# Double-sided heat sink assembly for a disc thyristor

## Who needs it and why
Builders of controlled rectifiers and soft starters need a ready-made, air-cooled arm. It holds one disc thyristor, cools both its faces and carries the load current. It runs continuously in a ducted, locked cabinet. Both halves may be live (IP00).

## Goals
- Junction at most 125 °C at 640 W loss, in 40 °C air at 6 m/s. The disc and its contacts add 0.03 K/W.
- 785 A rms on a 690 V, 50 Hz supply.
- 21 kN ±10% on the disc when set, centred on its poles and kept up as the unit warms.
- A fitter changes the disc on site with ordinary spanners, and can set and later check the force without instruments.

## Must fit
- **Disc:** 26 mm high, 47 mm poles, 74 mm flange; centre holes 3.5 mm wide and 2 mm deep. Seats flat within 0.03 mm. Gate pin 1.5 mm, cathode tab 2.8 x 0.8 mm.
- **Power conductors:** two M8 screws, 35 mm apart, in one end of each half. The cathode conductor is flexible.
- **Duct insulators:** M8 square nuts (DIN 557), placed anywhere along the unit.
- **Firing board:** two-pole header, 4.2 mm pitch, pin 1 gate, 150 mm from the unit's side.

## Limits
- 205 mm wide, 200 mm long along the air, 180 mm high, without conductors and gate lead.
- Mass 6 kg.
- Between anode and cathode: 8 mm clearance, 14 mm creepage, 3,000 V rms for one minute.

## Making and price
- 2,000 units a year, middle price.
- The maker builds power electronics and has a small machine shop.
- Tooling money covers two dies or moulds at most.

## Design

## What the disc leaves us

The junction may rise 85 K. The disc takes 640 × 0.03 = 19 K, which leaves 66 K for the sinks. Each half sheds 320 W, so it may have at most 0.206 K/W.

The force gives 21,000 / 1,735 mm² = 12 MPa on the poles. With two bolts, each pulls 10.5 kN.

## Main choices

| Question | Chosen | Alternative | Why it loses |
|---|---|---|---|
| Sink shape | 70 mm base, sloping wings, fins on both sides of the wings | Flat base 184 wide and 16.5 thick, 16 upright fins | More fin area, but about 0.6 kg more per half: 6.5 kg in all |
| Sink metal | Aluminium | Copper, same section | The pair would weigh about 12 kg |
| Bolt row | Along the air | Across the air | The bar would cut through all eight upright fins |
| Setting the force | Springs with a feeler ring | Torque wrench | It is an instrument, and thread friction scatters the force by some 25% |
| Load onto the sink | Ball | Flat 30 mm pad | A tilted bar could move the force almost 15 mm off the axis |

## One section, used twice

Both halves are the same extrusion, 184 wide, 68 high and 180 long, so one die serves both. Eight upright fins and ten fanned ones give about 0.21 m² of flank. At an estimated 30 W/m²K, with 15% lost along fins and base, that is 0.21 × 30 × 0.85 = 5.4 W/K, or 0.19 K/W. Fine serrations add a few per cent of surface.

The base is also the conductor. At a bolt hole it carries 785 / ((70 − 19) × 16.5) = 0.93 A/mm². The M8 threads are 16 mm deep in its end face. A T-slot runs the full length of each wing tip, so the insulators' nuts can sit anywhere along it.

## A clamp that lies between the fins

The two middle fins leave a 38 mm channel at the base. The 30 mm wide clamp pieces lie in it and no fin is cut. Bolts 120 mm apart leave 14 mm between the disc's flange and the sleeves.

The upper bar is bent by 10.5 kN × 60 mm = 630 Nm. At its middle, with the ball seat cut out, a 30 x 15 section sees about 630 MPa. 42CrMo4 can be hardened and tempered to yield at about 1,100 MPa. Mild steel at two thirds of yield would need about 30 mm of thickness, and the live bolt tips would then stand 15 mm higher.

The bar bears on a ball of R7.8 in a seat of R8. Friction can move the force by 0.12 × 8 = 1 mm at most.

Below, a 5 mm plate lies flat on the lower base. It bridges the bolt holes, carries the sleeves and takes the spring packs. It is light and low, but the lower half is loaded at the bolts and not in the middle.

## Feeling 10.5 kN with a fingertip

Each bolt carries four disc springs, 28 x 14.2 x 2, as two opposed nests of two. Flattened by 0.375 of its 0.5 mm cone, a disc gives about 5.1 kN, and nest friction brings the pair to about 10.5 kN.

As the top disc flattens, the gap between it and the plate, 13.1 mm from the bolt's axis, closes from 2.43 to 2.11 mm. A loose ring 2.1 mm thick lies there. It turns until the force is reached, then binds. About 0.03 mm is worth 10% of the force, so the seat flange and the ring are ground, and the rings are matched to each batch of springs.

Heating lengthens the stack by about 0.06 mm. Bar and bolts alone give 0.5 mm at full load, so the force would rise 12%. The lower nests stay free when the rings bind; they make it 0.88 mm and 7%.

## Keeping the bolts apart from the cathode

Bolts, springs and plate are at anode voltage; bar and upper sink are at cathode voltage. Insulating the nut end is enough. A thermoset cup holds each nut, and its stem runs down inside a plastic sleeve. The path from bar to bolt is 28 mm, and along the sleeve between the pads 26 mm. The tightest place is from a fin over the cup's rim to the nut: about 11 mm through air and 15 mm along the surface.

A steel washer in the cup spreads the nut's pull, so the floor sees 10,500 / 390 mm² = 27 MPa. The cup is keyed to the bar and the nut to the cup, so one socket on the bolt head does the tightening.

## The gate lead

Two silicone wires push onto the disc's pin and tab, and run twisted to a keyed plug. A clip on a lower fin holds them 10 mm off the live metal and keeps a pull away from the gate pin.

## Pieces, materials and processes

| Piece | Material | Process | What it asks of the shape |
|---|---|---|---|
| Heat sink, 2 | Aluminium 6063-T6 | Extrude, saw, drill, mill pad last | One section, round fin tips and roots |
| Clamp bar | 42CrMo4 | Saw flat bar, drill, mill, harden, zinc | Stock section |
| Backing plate | C45 | Saw flat bar, drill, harden, zinc | Stock section |
| Pressure pad | 42CrMo4 | Turn, harden, zinc | Round form |
| Insulating cup, 2 | BMC | Compression mould round the washer | Draft 1°, 0.5° on the stem |
| Load washer, 2 | S235 | Laser-cut, zinc | Stock thickness |
| Sleeve, 2 | PC V0 | Saw extruded tube | Even wall |
| Spring seat, 4 | 42CrMo4 | Turn, harden, grind, zinc | Flat back to grind |
| Indicator ring, 2 | Stainless 304 | Turn from tube, grind | No coat to alter its thickness |
| Spacer washer, 2 | C45 | Laser-cut, harden, blue | Stock thickness |

Bought: disc, disc springs, M12 x 130 bolts, nuts, O-rings, 3 x 8 spring pins, wire, terminals, plug and clip.

## Order of assembly

1. Stack seat, two springs, spacer, two springs, seat and ring on each bolt. Add the plate, then roll an O-ring down each bolt so that nothing drops out during service.
2. Drive the pins and fit the clip. Set the lower sink on the plate.
3. Paste the pads. Set the disc on its pin, push on both terminals and clip the lead.
4. Add sleeves, upper sink, pressure pad, bar, cups and nuts.
5. Tighten the bolts alternately until both rings just bind.

## Check against the brief

| Target | Verdict |
|---|---|
| Junction 125 °C | To be tested; estimate 40 + 61 + 19 = 120 °C. The 5 K left must also cover the air's warming along the fins, to be worked out before release |
| 785 A | 0.93 A/mm² in the base; joint heating to be tested |
| 21 kN ±10% when set | To be tested with each spring batch |
| Force centred | Upper side within about 1.5 mm, with the play on the pins; lower side to be tested |
| Force kept when warm | Estimate +7%; to be tested |
| Spanners only, force check by hand | Met: one 18 mm socket, and a ring turned by finger |
| Disc seats flat 0.03 mm | Set for the milled pads; to be measured, also under load |
| Disc, conductor and header fits | Met: 3 mm pins stand 1.5 mm into the disc's 3.5 x 2 holes, terminals for 1.5 and 2.8 x 0.8; two M8 35 mm apart in one end of each half; plug pitch 4.2, gate on pin 1 |
| DIN 557 nuts | Met: slot 15 x 7.6, mouth 8.6, for a nut 13 x 6.5 |
| Board 150 mm away | Met: 278 mm of lead beyond the clip for about 180 mm straight |
| 205 x 200 x 180 mm | Met: 184 x 180 x 162 |
| 6 kg | Met: 5.3 kg calculated |
| 8 mm clearance, 14 mm creepage | Clearance met: about 11. Creepage not shown: about 15, from which the play of bar and cup and the making tolerances have yet to be taken |
| 3,000 V | To be tested |
| Two dies or moulds | Met: one of each |
| Middle price | Not costed; the pieces must be priced at 2,000 units a year |

Weak spots, not settled yet:
- The lower base bends towards the bolts and presses harder at the pole's rim than in its middle. Its bending under load must be calculated; if the seat then leaves the 0.03 mm, a second thick bar on a central pad must replace the plate, at more mass and height.
- The live bolt tips end nominally only 0.25 mm inside the outline, and a bolt at its upper length limit passes it. A duct wall there must insulate or stand 8 mm off. The buyer has yet to say whether it does; if not, the tips need insulating caps, which aren't in the model yet.

Still open before release:
- The unit must not run at this load without its fan. With no air, 320 W heats a sink of 1.78 kg by 320 / (1.78 × 900) = 0.2 K/s, and the 5 K left at the junction are gone in about 25 s, or sooner by what the air's warming has used of them. The duct is the cabinet builder's, so the mounting sheet must demand an air-flow switch in it that stops the firing pulses within 10 s of the fan stopping. A test with the fan stopped must still show that this keeps the junction within 125 °C.

design.py (build123d, millimetres) builds the pieces and their assembly, and ends with product, the parts list, where each made piece names the folder of its shop programs. Its other words: bodies: what moves as one, the first standing still; joins: how the copies of a body hold; after: joints that move first; order: each copy with the way it comes from, and how far; along: threaded on before the wire is fixed; part_of: the larger machine; yearly: how many are made in a year; spec: the ratings, loads, sizes and flows of such a product; tools: tool points with their payload; harnesses: wires and cables with their ends, holds and runs, cut to length.

FILE: design.py
"""Disc thyristor between two air-cooled heat sinks, in an insulated two-bolt bar clamp."""
from math import cos, radians, sin, tan

from build123d import *


# Heat sink: x from the middle, z from the pad towards the fins
SINK_W, SINK_H = 184, 68
SINK_L = 180  # the disc sits in the middle
PAD_W, PAD_STEP, BASE_T = 70, 5, 16.5
WING_ROOT_X, WING_OUT, WING_IN = 34.5, (70, 43), (65, 44.5)
GROOVE_Z, GROOVE_WALL = 54.5, 4.5
SLOT_W, SLOT_DEPTH, SLOT_MOUTH, SLOT_WALL = 15, 7.6, 8.6, 3.5  # T-slot for a DIN 557 M8 square nut
FINS = [  # root, tip, thickness at the root
    ((20.5, BASE_T), (20.5, 65), 3), ((33, BASE_T), (33, 67), 3.5),
    ((45, 26.3), (45.5, 67), 3.5), ((55.5, 35.8), (56, 67), 3.5),
    ((46.5, 17.5), (46.5, PAD_STEP), 2.5), ((52.5, 24), (58.5, PAD_STEP), 2.5),
    ((56.5, 28.5), (77.5, PAD_STEP), 3), ((60.5, 33), (91, 22.5), 3), ((66.5, 39.3), (SINK_W / 2, 37), 3)]
FIN_TIP, FIN_NECK, FIN_SUNK, ROOT_R, CORNER_R = 1.8, 4, 2, 1, 0.4
SERRATION_PITCH, SERRATION_DEPTH = 1, 0.12
TERMINAL_D, TERMINAL_DRILL, TERMINAL_PITCH, TERMINAL_Z = 8, 6.8, 35, 8.5  # ISO metric M8, for the power conductor
TERMINAL_THREAD, TERMINAL_DEPTH = 16, 21
SINK_HOLE = 19
LEAD_IN = 0.75  # leads sinks and bar over the sleeves
PIN_D, PIN_L, PIN_WALL, PIN_SLIT, PIN_CHAMFER, PIN_ROOM = 3, 8, 0.6, 0.4, 0.5, 3.5  # ISO 8752 spring pin
PIN_OUT, PIN_BACK_OUT = 1.5, 3.5  # on the pad and in the channel; each pin is driven to its hole's floor
PIN_NIP = 0.04  # the free pin is 0.3 to 0.5 over its hole

# Thyristor, standard disc housing for 21 kN: z from the anode face
DISC_H = 26
POLE_D, CENTRE_DEPTH = 47, 2
FLANGE_D, FLANGE_T, FLANGE_Z, COLLAR_D = 74, 0.8, 24, 67
CERAMIC_D, CERAMIC_TOP, RIB_D, RIB_W, RIB_PITCH, RIB_Z, RIBS = 62, 22.5, 65, 2.5, 4.5, 15, 3
CERAMIC_BORE, CERAMIC_FOOT, WAFER_T = 52, 3, 1
GATE_D, GATE_Z, GATE_L, TAB_W, TAB_L, TAB_ANGLE = 1.5, 20, 10, 2.8, 8, 15  # gate pin and DIN 46244 cathode tab

# Gate lead: a white and a red wire, both at cathode voltage, from the disc to the firing board
BOOT_D, BOOT_L = 3.6, 18
TAIL_D, TAIL_R, TAIL_ANGLE = 2.6, 18, 35  # the cathode's boot runs on over its wire, and bends away from the upper fins
BOOT_GRIP, SOCKET_NIP = 6, 0.04
PLUG_L, PLUG_W, PLUG_H, PLUG_PITCH = 11, 9.6, 5.4, 4.2  # Mini-Fit, for the firing board's 2-pole header
TOWER_L, TOWER_W, TOWER_KEY, CAVITY_W = 9, 3.7, 0.8, 2.6
LATCH_L, LATCH_W, LATCH_T, LATCH_GAP, LATCH_BARB = 14, 3.4, 1, 2, 0.8
CLIP_FIN, CLIP_Y = FINS[5], 50  # on the anode sink's second fanned fin
CLIP_L, CLIP_JAW, CLIP_WALL, CLIP_STEM, STAND_OFF = 10, 9, 1.8, 3, 10
EYE_D, EYE_WALL, EYE_MOUTH = 3.7, 1.3, 1.4  # squeezes the pair by 0.2; the wires pass the mouth one by one

# Clamp
BOLT_PITCH = 120
BOLT_D, HEX_AF, HEAD_H, HEAD_TURN = 12, 18, 7.5, 15
BOLT_L, BOLT_HOLE = 130, 13
BAR_W, BAR_T, PLATE_T = 30, 15, 5
BAR_L, PLATE_L = 155, 150
BAR_BORE = 18.5
BAR_BORE_DEPTH, BAR_HOLE, KEYWAY_W, KEYWAY_DEPTH = 10, 16, 6, 3
SOCKET_R, SOCKET_DEPTH = 8, 2  # the bar's ball seat
PIVOT_D, PIVOT_T, PIVOT_H, BALL_R, BALL_FILLET, PIVOT_HOLE_DEPTH = 30, 10, 14, 7.8, 1, 4
CUP_D, CUP_H, CUP_EDGE_R, CUP_RIM_R, DRAFT = 33.5, 23.5, 1.5, 1, 1
CUP_WALL, CUP_FLOOR, CUP_FILLET, STEM_D, STEM_L, STEM_BORE, STEM_DRAFT = 2.5, 4, 0.5, 15.7, 32, 12.6, 0.5
POCKET_DEPTH, KEY_L, KEY_PLAY = 8, 28, 0.3  # the nut's hexagon pocket and the key under the cup
LOAD_D, LOAD_BORE, LOAD_T = 28, 13.5, 6
NUT_H = 10.8  # ISO 4032 M12
SLEEVE_D = 18
SLEEVE_WALL, SLEEVE_L = 1, 79  # 2 of end play keeps the clamp force off it
KEEPER_BORE, KEEPER_CORD = 11, 2.5  # O-ring
SPRING_D, SPRING_T, SPACER_T, NESTED = 28, 2, 2.5, 2
SPRING_BORE, SPRING_FREE_CONE = 14.2, 0.5  # EN 16983
SPRING_CONE = SPRING_FREE_CONE / 4  # as drawn: at the standard's test height, with 5.25 kN a disc
SEAT_D, SEAT_T = 26, 2  # the flange sets the indicator ring's gap, and is ground to this thickness after hardening
GUIDE_D, GUIDE_L, SEAT_BORE, SEAT_MOUTH = 14, 5.1, 12.2, 13.8  # the mouth clears the bolt's fillet (ISO 4017: 13.7)
RING_D, RING_T = 29, 2.1  # fills the gap over the top disc when its cone has sunk to SPRING_CONE
RING_BORE = SEAT_D + 0.2
EDGE = 0.4
CLAMP_N = 21000  # set by turning the greased bolts alternately until both indicator rings just bind

BOLT_Y = (-BOLT_PITCH / 2, BOLT_PITCH / 2)
CATHODE_Z = SINK_H + DISC_H
PLATE_Z = SINK_H - BASE_T - PLATE_T
NEST_H = NESTED * SPRING_T + SPRING_CONE
SPACER_Z = PLATE_Z - SEAT_T - NEST_H - SPACER_T
HEAD_Z = SPACER_Z - NEST_H - SEAT_T
BAR_Z = CATHODE_Z + BASE_T + PIVOT_H - SOCKET_DEPTH
CUP_Z = BAR_Z + BAR_T
POCKET_Z = CUP_FLOOR + LOAD_T
UNDERSIDE = Plane.XY.rotated((0, 180, 0))
ON_FLOOR = (Align.CENTER, Align.CENTER, Align.MIN)


def fin(root, tip, thickness):
    """A tapered fin with a round tip, and the V grooves of its two flanks."""
    way = Vector(tip) - Vector(root)
    end, place = way.length - FIN_TIP / 2, Plane(root, x_dir=way, z_dir=(0, 0, 1))
    taper = (thickness - FIN_TIP) / 2 / end
    with BuildSketch() as blade:
        with BuildLine():
            flank = [(-FIN_SUNK, thickness / 2 + FIN_SUNK * taper), (end, FIN_TIP / 2)]
            Polyline(*flank[::-1], *[(u, -v) for u, v in flank])
            ThreePointArc((end, -FIN_TIP / 2), (way.length, 0), flank[1])
        make_face()
    with BuildSketch() as grooves:
        with BuildLine():
            backs = [i * SERRATION_PITCH / 2 for i in range(2 * int((end - FIN_NECK) / SERRATION_PITCH) + 1)]
            teeth = [(end - b, FIN_TIP / 2 + b * taper - i % 2 * SERRATION_DEPTH) for i, b in enumerate(backs)]
            Polyline(*teeth, (teeth[-1][0], thickness / 2 + SERRATION_DEPTH), (end, thickness / 2), close=True)
        make_face()
        mirror(about=Plane.XZ)
    return place * blade.sketch, place * grooves.sketch


def sink_section(pad_stock=0):
    """The extruded section; pad_stock is what the mill takes off the pad."""
    side, slot_z = SINK_W / 2, SINK_H - SLOT_WALL - SLOT_W / 2
    back, top = side - SLOT_DEPTH - 2 * SLOT_WALL, SINK_H - SLOT_W - 2 * SLOT_WALL
    blades, grooves = zip(*[fin(*f) for f in FINS])
    with BuildSketch() as section:
        Polygon((0, -pad_stock), (PAD_W / 2, -pad_stock), (PAD_W / 2, PAD_STEP), WING_OUT, (WING_OUT[0], GROOVE_Z),
                (back, GROOVE_Z), (back, top), (side, top), (side, SINK_H), (back, SINK_H),
                (back, GROOVE_Z + GROOVE_WALL), (WING_IN[0], GROOVE_Z + GROOVE_WALL), WING_IN,
                (WING_ROOT_X, BASE_T), (0, BASE_T), align=None)
        with Locations((side - SLOT_WALL - SLOT_DEPTH / 2, slot_z)):
            Rectangle(SLOT_DEPTH, SLOT_W, mode=Mode.SUBTRACT)
        with Locations((side, slot_z)):
            Rectangle(SLOT_DEPTH + SLOT_WALL, SLOT_MOUTH, mode=Mode.SUBTRACT)
        fillet([v for v in section.vertices() if v.Y > BASE_T + 1], CORNER_R)
        add(blades)
        corners = section.vertices()
        fillet([v for root, _, _ in FINS for v in corners.sort_by_distance(root)[:2]], ROOT_R)
        add(grooves, mode=Mode.SUBTRACT)
        mirror(about=Plane.YZ)
    return section.sketch


def make_heat_sink():
    """The pad stays bare, flat within 0.03 and Ra 1.6; it gets a film of contact paste"""
    with BuildPart() as sink:
        with BuildSketch(Plane.XZ.offset(-SINK_L / 2)):
            add(sink_section())
        extrude(amount=SINK_L)
        with Locations(UNDERSIDE):
            Hole(PIN_D / 2, PIN_L - PIN_OUT)
            with GridLocations(0, BOLT_PITCH, 1, 2):
                CounterSinkHole(SINK_HOLE / 2, SINK_HOLE / 2 + LEAD_IN, BASE_T, counter_sink_angle=90)
        with Locations((0, 0, BASE_T)):
            Hole(PIN_D / 2, PIN_L - PIN_BACK_OUT)
        with Locations(Plane.XZ.offset(SINK_L / 2)), Locations((0, TERMINAL_Z)), GridLocations(TERMINAL_PITCH, 0, 2, 1):
            CounterBoreHole(TERMINAL_DRILL / 2, TERMINAL_D / 2, TERMINAL_THREAD, TERMINAL_DEPTH)
    return sink.part


def make_clamp_bar():
    # The clamp force bows it by 0.4; drawn straight
    with BuildPart() as bar:
        Box(BAR_W, BAR_L, BAR_T, align=ON_FLOOR)
        with Locations((0, 0, BAR_T)), GridLocations(0, BOLT_PITCH, 1, 2):
            CounterSinkHole(BAR_HOLE / 2, BAR_HOLE / 2 + EDGE, counter_sink_angle=90)
            Box(BAR_W, KEYWAY_W, 2 * KEYWAY_DEPTH, mode=Mode.SUBTRACT)
        with Locations(UNDERSIDE), GridLocations(0, BOLT_PITCH, 1, 2):
            CounterSinkHole(BAR_BORE / 2, BAR_BORE / 2 + LEAD_IN, BAR_BORE_DEPTH, counter_sink_angle=90)
        with Locations((0, 0, SOCKET_DEPTH - SOCKET_R)):
            Sphere(SOCKET_R, mode=Mode.SUBTRACT)
    return bar.part


def make_backing_plate():
    with BuildPart() as plate:
        with BuildSketch():
            Rectangle(BAR_W, PLATE_L)
            Circle(PIN_D / 2, mode=Mode.SUBTRACT)
            with GridLocations(0, BOLT_PITCH, 1, 2):
                Circle(BOLT_HOLE / 2, mode=Mode.SUBTRACT)
        extrude(amount=PLATE_T)
    return plate.part


def make_pressure_pad():
    """Its ball turns in the bar's seat, so that the force stays on the disc's axis when the bar tilts."""
    with BuildPart() as pad:
        with BuildSketch(Plane.XZ) as half:
            with Locations((0, PIVOT_H - BALL_R)):
                Circle(BALL_R)
            Rectangle(BALL_R, PIVOT_H, align=Align.MIN, mode=Mode.INTERSECT)
            Rectangle(PIVOT_D / 2, PIVOT_T, align=Align.MIN)
            fillet(half.vertices().sort_by_distance((BALL_R, PIVOT_T))[0], BALL_FILLET)
            chamfer(half.vertices().group_by(Axis.X)[-1], EDGE)
        revolve()
        Hole(PIN_ROOM / 2, PIVOT_HOLE_DEPTH)
    return pad.part


def make_insulating_cup():
    """Thermoset, moulded round the load washer. It keys the nut to the bar; its stem gives 28 mm of creepage."""
    slope, stem_slope = tan(radians(DRAFT)), tan(radians(STEM_DRAFT))
    rim, foot, bore, ledge = CUP_D / 2, CUP_D / 2 - CUP_H * slope, STEM_BORE / 2, POCKET_Z + POCKET_DEPTH
    with BuildPart() as cup:
        with BuildSketch(Plane.XZ) as half:
            inner = (rim - CUP_WALL - (CUP_H - ledge) * slope, ledge)
            Polygon((bore, -STEM_L), (STEM_D / 2 - STEM_L * stem_slope, -STEM_L), (STEM_D / 2, 0), (foot, 0), (rim, CUP_H),
                    (rim - CUP_WALL, CUP_H), inner, (bore + (STEM_L + ledge) * stem_slope, ledge), align=None)
            for corner, radius in [((foot, 0), CUP_EDGE_R), ((rim, CUP_H), CUP_RIM_R), ((STEM_D / 2, 0), CUP_FILLET), (inner, CUP_RIM_R)]:
                fillet(half.vertices().sort_by_distance(corner)[0], radius)
        revolve()
        with BuildSketch():
            RectangleRounded(KEY_L, KEYWAY_W - KEY_PLAY, CUP_RIM_R)
            Circle(STEM_D / 2 - CUP_FILLET, mode=Mode.SUBTRACT)
        extrude(amount=KEY_PLAY - KEYWAY_DEPTH, taper=DRAFT)
        with BuildSketch(Plane.XY.offset(POCKET_Z)):
            RegularPolygon((HEX_AF + KEY_PLAY) / 2, 6, major_radius=False, rotation=30)
        extrude(amount=POCKET_DEPTH, taper=-DRAFT, mode=Mode.SUBTRACT)
        with Locations((0, 0, CUP_FLOOR)):
            Cylinder(LOAD_D / 2, LOAD_T, align=ON_FLOOR, mode=Mode.SUBTRACT)
    return cup.part


def ring(outside, bore, height):
    with BuildPart() as part:
        Cylinder(outside / 2, height, align=ON_FLOOR)
        Hole(bore / 2)
    return part.part


def make_sleeve():
    return ring(SLEEVE_D, SLEEVE_D - 2 * SLEEVE_WALL, SLEEVE_L)


def make_load_washer():
    """Spreads the nut's pull over the whole floor of the cup."""
    return ring(LOAD_D, LOAD_BORE, LOAD_T)


def make_spacer_washer():
    return ring(SPRING_D, SPRING_BORE, SPACER_T)


def make_indicator_ring():
    """Turns freely round the upper spring seat until the flattening disc pinches it against the plate."""
    return ring(RING_D, RING_BORE, RING_T)


def make_spring_seat():
    """Bears the loaded edge of a nest of springs, and guides the nest clear of the bolt's thread."""
    with BuildPart() as seat:
        Cylinder(SEAT_D / 2, SEAT_T, align=ON_FLOOR)
        Cylinder(GUIDE_D / 2, SEAT_T + GUIDE_L, align=ON_FLOOR)
        chamfer(seat.edges().sort_by(Axis.Z)[0], EDGE)
        with Locations(UNDERSIDE):
            CounterSinkHole(SEAT_BORE / 2, SEAT_MOUTH / 2, counter_sink_angle=90)
    return seat.part


def make_bolt_keeper():
    """Grips the bolt above the plate, so that bolt and springs stay in place with the nut off."""
    with BuildPart() as keeper:
        Torus((KEEPER_BORE + KEEPER_CORD) / 2, KEEPER_CORD / 2)
    return keeper.part


def make_disc_spring():
    with BuildPart() as spring:
        with BuildSketch(Plane.XZ) as half:
            Polygon((SPRING_BORE / 2, 0), (SPRING_D / 2, SPRING_CONE), (SPRING_D / 2, SPRING_CONE + SPRING_T), (SPRING_BORE / 2, SPRING_T), align=None)
            fillet(half.vertices().group_by(Axis.X)[-1], 0.3)
        revolve()
    return spring.part


def hexagon(height):
    with BuildPart() as part:
        with BuildSketch():
            RegularPolygon(HEX_AF / 2, 6, major_radius=False)
        extrude(amount=height)
        with BuildSketch(Plane.XZ):
            Polygon((0, 0), (HEX_AF / 2, 0), (HEX_AF / 2 + 1.5, 1), (HEX_AF / 2 + 1.5, height - 1), (HEX_AF / 2, height), (0, height), align=None)
        revolve(mode=Mode.INTERSECT)
    return part.part


def make_bolt():
    with BuildPart() as bolt:
        add(hexagon(HEAD_H))
        with BuildSketch():
            Circle(BOLT_D / 2)
        extrude(amount=-BOLT_L)
        chamfer(bolt.edges().sort_by(Axis.Z)[0], 0.6)
    return bolt.part


def make_clamp_nut():
    with BuildPart() as nut:
        add(hexagon(NUT_H))
        Hole(BOLT_D / 2)
    return nut.part


def make_pin():
    with BuildPart() as pin:
        Cylinder((PIN_D + PIN_NIP) / 2, PIN_L, align=ON_FLOOR)
        chamfer(pin.edges().filter_by(GeomType.CIRCLE), PIN_CHAMFER)
        Hole(PIN_D / 2 - PIN_WALL)
        Box(PIN_D, PIN_SLIT, PIN_L, align=(Align.MIN, Align.CENTER, Align.MIN), mode=Mode.SUBTRACT)
    return pin.part


def make_thyristor_body():
    """Ribbed ceramic ring."""
    with BuildPart() as body:
        with BuildSketch(Plane.XZ):
            with Locations((CERAMIC_BORE / 2, CERAMIC_FOOT)):
                Rectangle((CERAMIC_D - CERAMIC_BORE) / 2, CERAMIC_TOP - CERAMIC_FOOT, align=Align.MIN)
            with Locations((0, (DISC_H - WAFER_T) / 2)):
                Rectangle(CERAMIC_BORE / 2, WAFER_T, align=Align.MIN)
            with Locations(*[(RIB_D / 2 - RIB_W, RIB_Z - i * RIB_PITCH) for i in range(RIBS)]):
                SlotOverall(2 * RIB_W, RIB_W)
        revolve()
    return body.part


def make_thyristor_anode():
    with BuildPart() as anode:
        Cylinder(POLE_D / 2, (DISC_H - WAFER_T) / 2, align=ON_FLOOR)
        with BuildSketch(Plane.XY.offset(CERAMIC_FOOT)):
            Circle(CERAMIC_D / 2)
        extrude(amount=-FLANGE_T)
        Hole(PIN_ROOM / 2, CENTRE_DEPTH)
    return anode.part


def make_thyristor_cathode():
    with BuildPart() as cathode:
        with BuildSketch(Plane.XY.offset(FLANGE_Z)):
            Circle(FLANGE_D / 2)
            Rectangle(FLANGE_D / 2 + TAB_L, TAB_W, rotation=TAB_ANGLE, align=(Align.MIN, Align.CENTER))
        extrude(amount=FLANGE_T)
        with Locations((0, 0, CERAMIC_TOP)):
            Cone(COLLAR_D / 2 - 1, COLLAR_D / 2, FLANGE_Z - CERAMIC_TOP, align=ON_FLOOR)
        with BuildSketch(Plane.XY.offset(DISC_H)):
            Circle(POLE_D / 2)
        extrude(amount=-(DISC_H - WAFER_T) / 2)
        with Locations((0, 0, DISC_H)):
            Hole(PIN_ROOM / 2, CENTRE_DEPTH)
    return cathode.part


def make_thyristor_gate():
    with BuildPart() as gate:
        with BuildSketch(Plane.YZ.offset(CERAMIC_D / 2)), Locations((0, GATE_Z)):
            Circle(GATE_D / 2)
        extrude(amount=GATE_L)
    return gate.part


def make_gate_socket():
    with BuildPart() as socket:
        with BuildSketch(Plane.YZ):
            Circle(BOOT_D / 2)
        extrude(amount=BOOT_L)
        with BuildSketch(Plane.YZ):
            Circle((GATE_D - SOCKET_NIP) / 2)
        extrude(amount=BOOT_GRIP, mode=Mode.SUBTRACT)
    return socket.part


def make_cathode_socket():
    with BuildPart() as socket:
        with BuildSketch(Plane.YZ):
            RectangleRounded(TAB_W + 2, FLANGE_T + 2, 1)
        extrude(amount=BOOT_L)
        with BuildSketch(Plane.YZ.offset(BOOT_L)):
            Circle(TAIL_D / 2)
        revolve(axis=Axis((BOOT_L, 0, -TAIL_R), (0, 1, 0)), revolution_arc=TAIL_ANGLE)
        with BuildSketch(Plane.YZ):
            Rectangle(TAB_W - SOCKET_NIP, FLANGE_T - SOCKET_NIP)
        extrude(amount=BOOT_GRIP, mode=Mode.SUBTRACT)
    return socket.part


def make_plug():
    """Each contact lies in a tower of its own; the bevelled tower and the latch keep gate and cathode from being swapped."""
    with BuildPart() as plug:
        Box(PLUG_L, PLUG_W, PLUG_H, align=(Align.MIN, Align.CENTER, Align.CENTER))
        with BuildSketch(Plane.YZ.offset(PLUG_L)) as towers:
            with GridLocations(PLUG_PITCH, 0, 2, 1):
                Rectangle(TOWER_W, TOWER_W)
            chamfer(towers.vertices().group_by(Axis.X)[2], TOWER_KEY)
        extrude(amount=TOWER_L)
        with BuildSketch(Plane.YZ), GridLocations(PLUG_PITCH, 0, 2, 1):
            Rectangle(CAVITY_W, CAVITY_W)
        extrude(amount=PLUG_L + TOWER_L, mode=Mode.SUBTRACT)
        with BuildSketch(Plane((PLUG_L - 2 * LATCH_T, PLUG_W / 2, 0))):
            tip, barb, back = LATCH_L / 2, LATCH_L / 2 - 3 * LATCH_BARB, LATCH_GAP + LATCH_T
            Rectangle(LATCH_T, LATCH_GAP, align=Align.MIN)
            Polygon((-tip, LATCH_GAP), (barb, LATCH_GAP), (barb, LATCH_GAP - LATCH_BARB), (tip, LATCH_GAP), (tip, back), (-tip, back), align=None)
        extrude(amount=LATCH_W / 2, both=True)
    return plug.part


def make_lead_clip():
    """Grips a fin's tip, at z = 0. It keeps the pair off the hot, live fins, and a pull off the gate pin's seal."""
    root, tip, thickness = CLIP_FIN
    taper = (thickness - FIN_TIP) / 2 / ((Vector(tip) - Vector(root)).length - FIN_TIP / 2)
    flank = [(FIN_TIP / 2 + (depth - FIN_TIP / 2) * taper, -depth) for depth in (CLIP_JAW, 0)]
    with BuildPart() as clip:
        with BuildSketch(Plane.XZ):
            with Locations((0, (CLIP_WALL - CLIP_JAW) / 2)):
                RectangleRounded(thickness + 2 * CLIP_WALL, CLIP_JAW + CLIP_WALL, ROOT_R)
            Rectangle(CLIP_STEM, STAND_OFF, align=(Align.CENTER, Align.MIN))
            Polygon(*flank, *[(-x, z) for x, z in flank[::-1]], align=None, mode=Mode.SUBTRACT)
            with Locations((0, STAND_OFF + EYE_D / 2)):
                Circle(EYE_D / 2 + EYE_WALL)
                Circle(EYE_D / 2, mode=Mode.SUBTRACT)
                Polygon((0, 0), (EYE_MOUTH, EYE_D), (-EYE_MOUTH, EYE_D), align=None, mode=Mode.SUBTRACT)
        extrude(amount=CLIP_L / 2, both=True)
    return clip.part


GATE_AT = Location((CERAMIC_D / 2 + GATE_L - BOOT_GRIP, 0, SINK_H + GATE_Z))
TAB_AT = Rot(0, 0, TAB_ANGLE) * Location((FLANGE_D / 2 + TAB_L - BOOT_GRIP, 0, SINK_H + FLANGE_Z + FLANGE_T / 2))
TAIL_AT = TAB_AT * Location((BOOT_L, 0, -TAIL_R), (0, TAIL_ANGLE, 0)) * Pos(Z=TAIL_R)
PLUG_AT = Location((205, 0, PLUG_H / 2), (0, 0, -90))
CLIP_ROOT, CLIP_TIP = [Vector(x, CLIP_Y, SINK_H - z) for x, z in CLIP_FIN[:2]]
CLIP_WAY = (CLIP_TIP - CLIP_ROOT).normalized()
CLIP_AT = Location(CLIP_TIP, (0, CLIP_WAY.get_angle(Vector(0, 0, 1)), 0))

if __name__ == "__main__":
    sink, pin, spring, bolt, nut = make_heat_sink(), make_pin(), make_disc_spring(), make_bolt(), make_clamp_nut()
    cup, washer, sleeve, keeper = make_insulating_cup(), make_load_washer(), make_sleeve(), make_bolt_keeper()
    seat, spacer, indicator = make_spring_seat(), make_spacer_washer(), make_indicator_ring()
    disc_at, flipped = Location((0, 0, SINK_H)), Rot(0, 180, 0)
    assembly = Compound(children=[
        disc_at * flipped * sink,  # Heat sink-1
        Location((0, 0, CATHODE_Z)) * sink,  # Heat sink-2
        *[Location((0, 0, z)) * pin for z in (SINK_H + PIN_OUT - PIN_L, CATHODE_Z - PIN_OUT)],  # Locating pin
        *[Location((0, 0, z)) * pin for z in (SINK_H - BASE_T - PIN_BACK_OUT, CATHODE_Z + BASE_T + PIN_BACK_OUT - PIN_L)],  # Locating pin
        disc_at * make_thyristor_body(),  # Thyristor body-1
        disc_at * make_thyristor_anode(),  # Thyristor anode-1
        disc_at * make_thyristor_cathode(),  # Thyristor cathode-1
        disc_at * make_thyristor_gate(),  # Thyristor gate-1
        GATE_AT * make_gate_socket(),  # Gate socket-1
        TAB_AT * make_cathode_socket(),  # Cathode socket-1
        PLUG_AT * make_plug(),  # Control plug-1
        CLIP_AT * make_lead_clip(),  # Lead clip-1
        Location((0, 0, PLATE_Z)) * make_backing_plate(),  # Backing plate-1
        Location((0, 0, CATHODE_Z + BASE_T)) * make_pressure_pad(),  # Pressure pad-1
        Location((0, 0, BAR_Z)) * make_clamp_bar(),  # Clamp bar-1
        *[Location((0, y, HEAD_Z), (0, 0, HEAD_TURN)) * flipped * bolt for y in BOLT_Y],  # Bolt
        *[Location((0, y, HEAD_Z)) * seat for y in BOLT_Y],  # Spring seat
        *[Location((0, y, HEAD_Z + SEAT_T + i * SPRING_T)) * spring for i in range(NESTED) for y in BOLT_Y],  # Disc spring
        *[Location((0, y, SPACER_Z)) * spacer for y in BOLT_Y],  # Spacer washer
        *[Location((0, y, PLATE_Z - SEAT_T - i * SPRING_T)) * flipped * spring for i in reversed(range(NESTED)) for y in BOLT_Y],  # Disc spring
        *[Location((0, y, PLATE_Z)) * flipped * seat for y in BOLT_Y],  # Spring seat
        *[Location((0, y, PLATE_Z - RING_T)) * indicator for y in BOLT_Y],  # Indicator ring
        *[Location((0, y, PLATE_Z + PLATE_T + KEEPER_CORD / 2)) * keeper for y in BOLT_Y],  # Bolt keeper
        *[Location((0, y, PLATE_Z + PLATE_T)) * sleeve for y in BOLT_Y],  # Sleeve
        *[Location((0, y, CUP_Z)) * cup for y in BOLT_Y],  # Insulating cup
        *[Location((0, y, CUP_Z + CUP_FLOOR)) * washer for y in BOLT_Y],  # Load washer
        *[Location((0, y, CUP_Z + POCKET_Z), (0, 0, 30)) * nut for y in BOLT_Y],  # Clamp nut
    ])

THYRISTOR = "disc thyristor 2200 V 1000 A, 47 pole, 74 x 26, 640 W loss"
ORANGE = "#e08010 plastic"
UP, DOWN = [0, 0, 1], [0, 0, -1]


def both(name, first=1):
    """A step that drops one copy over each bolt."""
    return {"put": [f"{name}-{first}", f"{name}-{first + 1}"], "from": UP, "travel": BOLT_L + 20}


TAB_WAY = [cos(radians(TAB_ANGLE)), sin(radians(TAB_ANGLE)), 0]
LEAD_WIRE, GATE_AMPS = "AWG20 silicone 3000 V", 0.3  # UL 3239, 150 C; rms of pulses that peak at 2 A

product = {
    "name": "Thyristor double-sided heat sink assembly",
    "yearly": 2000,
    "part_of": "controlled rectifier",
    "pieces": {
        "Heat sink": {"folder": "heat_sink", "material": "aluminium 6063-T6", "finish": "aluminium"},
        "Clamp bar": {"folder": "clamp_bar", "material": "alloy steel 42CrMo4", "finish": "zinc steel"},
        "Backing plate": {"folder": "backing_plate", "material": "steel C45", "finish": "zinc steel"},
        "Pressure pad": {"folder": "pressure_pad", "material": "alloy steel 42CrMo4", "finish": "zinc steel"},
        "Insulating cup": {"folder": "insulating_cup", "material": "BMC", "finish": ORANGE},
        "Load washer": {"folder": "load_washer", "material": "mild steel S235", "finish": "zinc steel"},
        "Sleeve": {"folder": "sleeve", "material": "PC V0", "finish": ORANGE},
        "Spring seat": {"folder": "spring_seat", "material": "alloy steel 42CrMo4", "finish": "zinc steel"},
        "Indicator ring": {"folder": "indicator_ring", "material": "stainless steel 304", "finish": "stainless steel"},
        "Spacer washer": {"folder": "spacer_washer", "material": "steel C45", "finish": "dark blue steel"},
        "Disc spring": {"bought": f"disc spring EN 16983 {SPRING_D} x {SPRING_BORE} x {SPRING_T}, free height {SPRING_T + SPRING_FREE_CONE}",
                        "material": "spring steel", "finish": "zinc steel"},  # group 2, 51CrV4, preset and load-tested by its maker
        "Bolt": {"bought": f"ISO4017 M{BOLT_D}x{BOLT_L}"},  # class 8.8
        "Clamp nut": {"bought": f"ISO4032 M{BOLT_D}"},  # class 8
        "Bolt keeper": {"bought": f"ORING {KEEPER_BORE}x{KEEPER_CORD}", "material": "rubber EPDM"},
        "Locating pin": {"bought": f"slotted spring pin ISO 8752 {PIN_D} x {PIN_L}", "material": "spring steel", "finish": "blackened steel"},
        "Thyristor body": {"bought": THYRISTOR, "material": "ceramic Al2O3", "finish": "white ceramic", "grams": 90},
        "Thyristor anode": {"bought": THYRISTOR, "material": "copper", "finish": "nickel", "grams": 200},
        "Thyristor cathode": {"bought": THYRISTOR, "material": "copper", "finish": "nickel", "grams": 220},
        "Thyristor gate": {"bought": THYRISTOR, "material": "nickel alloy Kovar", "finish": "nickel", "grams": 0.2},
        "Gate socket": {"bought": "insulated push-on terminal for a 1.5 pin, AWG20 crimp, 150 C", "finish": "black plastic", "grams": 0.5},
        "Cathode socket": {"bought": "insulated push-on terminal 2.8 x 0.8, AWG20 crimp, 150 C", "finish": "black plastic", "grams": 0.5},
        "Control plug": {"bought": f"Mini-Fit 2-pole crimp plug, pitch {PLUG_PITCH}, 600 V 9 A", "finish": "white plastic", "grams": 1},
        "Lead clip": {"bought": f"edge clip for a 1.5 to 2.5 edge and a 4 bundle, {STAND_OFF} stand-off, PA46 V0, 150 C", "finish": "black plastic", "grams": 1},
    },
    "bodies": {"frame": []},
    # The disc has no join: the clamp force alone holds it between the pads.
    "joins": [*[[f"Locating pin-{i + back}", f"Heat sink-{i}", "press"] for i in (1, 2) for back in (0, 2)],
              ["Locating pin-3", "Backing plate-1", "press"],  # keeps the plate on its sink while the clamp is open
              *[[f"Bolt keeper-{i}", f"Bolt-{i}", "press"] for i in (1, 2)],
              *[[f"Insulating cup-{i}", f"Load washer-{i}", "overmould"] for i in (1, 2)],
              *[[f"Sleeve-{i}", "Backing plate-1", "rests"] for i in (1, 2)],  # each is also captive in the bar's counterbore
              ["Lead clip-1", "Heat sink-1", "clamp"],  # its sprung jaws are drawn spread by the fin
              ["Gate socket-1", "Thyristor gate-1", "press"], ["Cathode socket-1", "Thyristor cathode-1", "press"]],  # sprung push-on grips
    # The power conductors are the installer's: they bolt to the M8 holes of the two sinks.
    "harnesses": [{
        "name": "Gate lead", "after": "Control plug-1",  # plugged and clipped while the disc lies open
        "ends": {"gate": {"on": "Thyristor gate-1", "drawn": "Gate socket-1", "by": f"bullet {GATE_D}",
                          "at": (GATE_AT * Pos(X=BOOT_L)).position, "out": [1, 0, 0]},
                 "cathode": {"on": "Thyristor cathode-1", "drawn": "Cathode socket-1", "by": f"spade {TAB_W}",
                             "at": TAIL_AT.position, "out": TAIL_AT.x_axis.direction},
                 "plug": {"on": "Control plug-1", "drawn": "Control plug-1", "by": "Mini-Fit 2",
                          "at": PLUG_AT.position, "out": [0, 1, 0], "row": UP}},  # pin 2 lies next to the latch
        "holds": {"fork": {"at": [75, 28, 75], "along": [-0.3, 1, -0.4]},  # a shrink collar starts the twist
                  "clip": {"by": "Lead clip-1", "at": (CLIP_AT * Pos(Z=STAND_OFF + EYE_D / 2)).position, "along": [0, 1, 0]},
                  "mouth": {"at": [160, 69, 87], "along": [1, 0, -0.5]}},
        "runs": [["gate", 48, [68, 2, 85], [78, 15, 78], "fork"], ["cathode", 23, [74, 21, 80], "fork"],  # the bow lets either socket be pulled off
                 {"via": ["fork", 27, "clip", 128, [66, 67, 75], [78, 72, 79], [92, 72, 91], [124, 71, 97], "mouth"],
                  "cover": "twisted"},
                 {"via": ["mouth", 150, [195, 62, 50], [204, 40, 10], "plug"], "cover": "sleeve"}],
        "wires": [["G", "gate.1", "plug.1", f"{LEAD_WIRE} white", GATE_AMPS], ["K", "cathode.1", "plug.2", f"{LEAD_WIRE} red", GATE_AMPS]]}],
    "order": [
        {"put": ["Bolt-1", "Bolt-2"]},
        both("Spring seat"), both("Disc spring"), both("Disc spring", 3), both("Spacer washer"),
        both("Disc spring", 5), both("Disc spring", 7), both("Spring seat", 3), both("Indicator ring"),
        {"put": ["Backing plate-1"], "from": UP, "travel": BOLT_L},
        both("Bolt keeper"),
        {"group": "anode sink", "steps": [{"put": ["Heat sink-1"]}, {"put": ["Locating pin-1"], "from": UP, "travel": 30},
                                          {"put": ["Locating pin-3"], "from": DOWN, "travel": 60},
                                          {"put": ["Lead clip-1"], "from": CLIP_WAY, "travel": 30}]},
        {"put": ["@anode sink"], "from": UP, "travel": 170},
        {"put": ["Thyristor body-1", "Thyristor anode-1", "Thyristor cathode-1", "Thyristor gate-1"], "from": UP, "travel": 100},
        {"put": ["Gate socket-1"], "from": [1, 0, 0], "travel": 60},
        {"put": ["Cathode socket-1"], "from": TAB_WAY, "travel": 60},
        {"put": ["Control plug-1"], "from": UP, "travel": 20},  # sockets and plug come crimped on the gate lead
        both("Sleeve"),
        {"group": "cathode sink", "steps": [{"put": ["Heat sink-2"]}, {"put": ["Locating pin-2"], "from": DOWN, "travel": 30},
                                            {"put": ["Locating pin-4"], "from": UP, "travel": 60}]},
        {"put": ["@cathode sink"], "from": UP, "travel": 80},
        {"put": ["Pressure pad-1"], "from": UP, "travel": 60},
        {"put": ["Clamp bar-1"], "from": UP, "travel": 50},
        *[{"group": f"cup {i}", "steps": [{"put": [f"Load washer-{i}"]}, {"put": [f"Insulating cup-{i}"], "from": UP, "travel": 50}]} for i in (1, 2)],
        *[{"put": [f"@cup {i}"], "from": UP, "travel": 70} for i in (1, 2)],
        both("Clamp nut"),
    ],
    "spec": {"volts": 690, "amps": 785, "hz": 50, "ka": 15, "watts_lost": 640, "cooling": "AF", "ip": 0,  # 500 A mean, 785 rms, in air at 6 m/s
             "grams": 5300,
             "mates": [[f"Heat sink-{i}", face] for i in (1, 2) for face in (f"M{TERMINAL_D}", f"holes {TERMINAL_PITCH}", f"disc {POLE_D}", "T-slot")],
             "swap": {"pull": UP, "grip": "Heat sink-2", "release": "bolts", "live": False, "tools": True},
             "loads": [{"on": f"Clamp nut-{i}", "newtons": CLAMP_N / 2, "way": [0, 0, -1]}
                       for i in (1, 2)]},  # each bolt's pull, which returns through its head and not to the floor
}
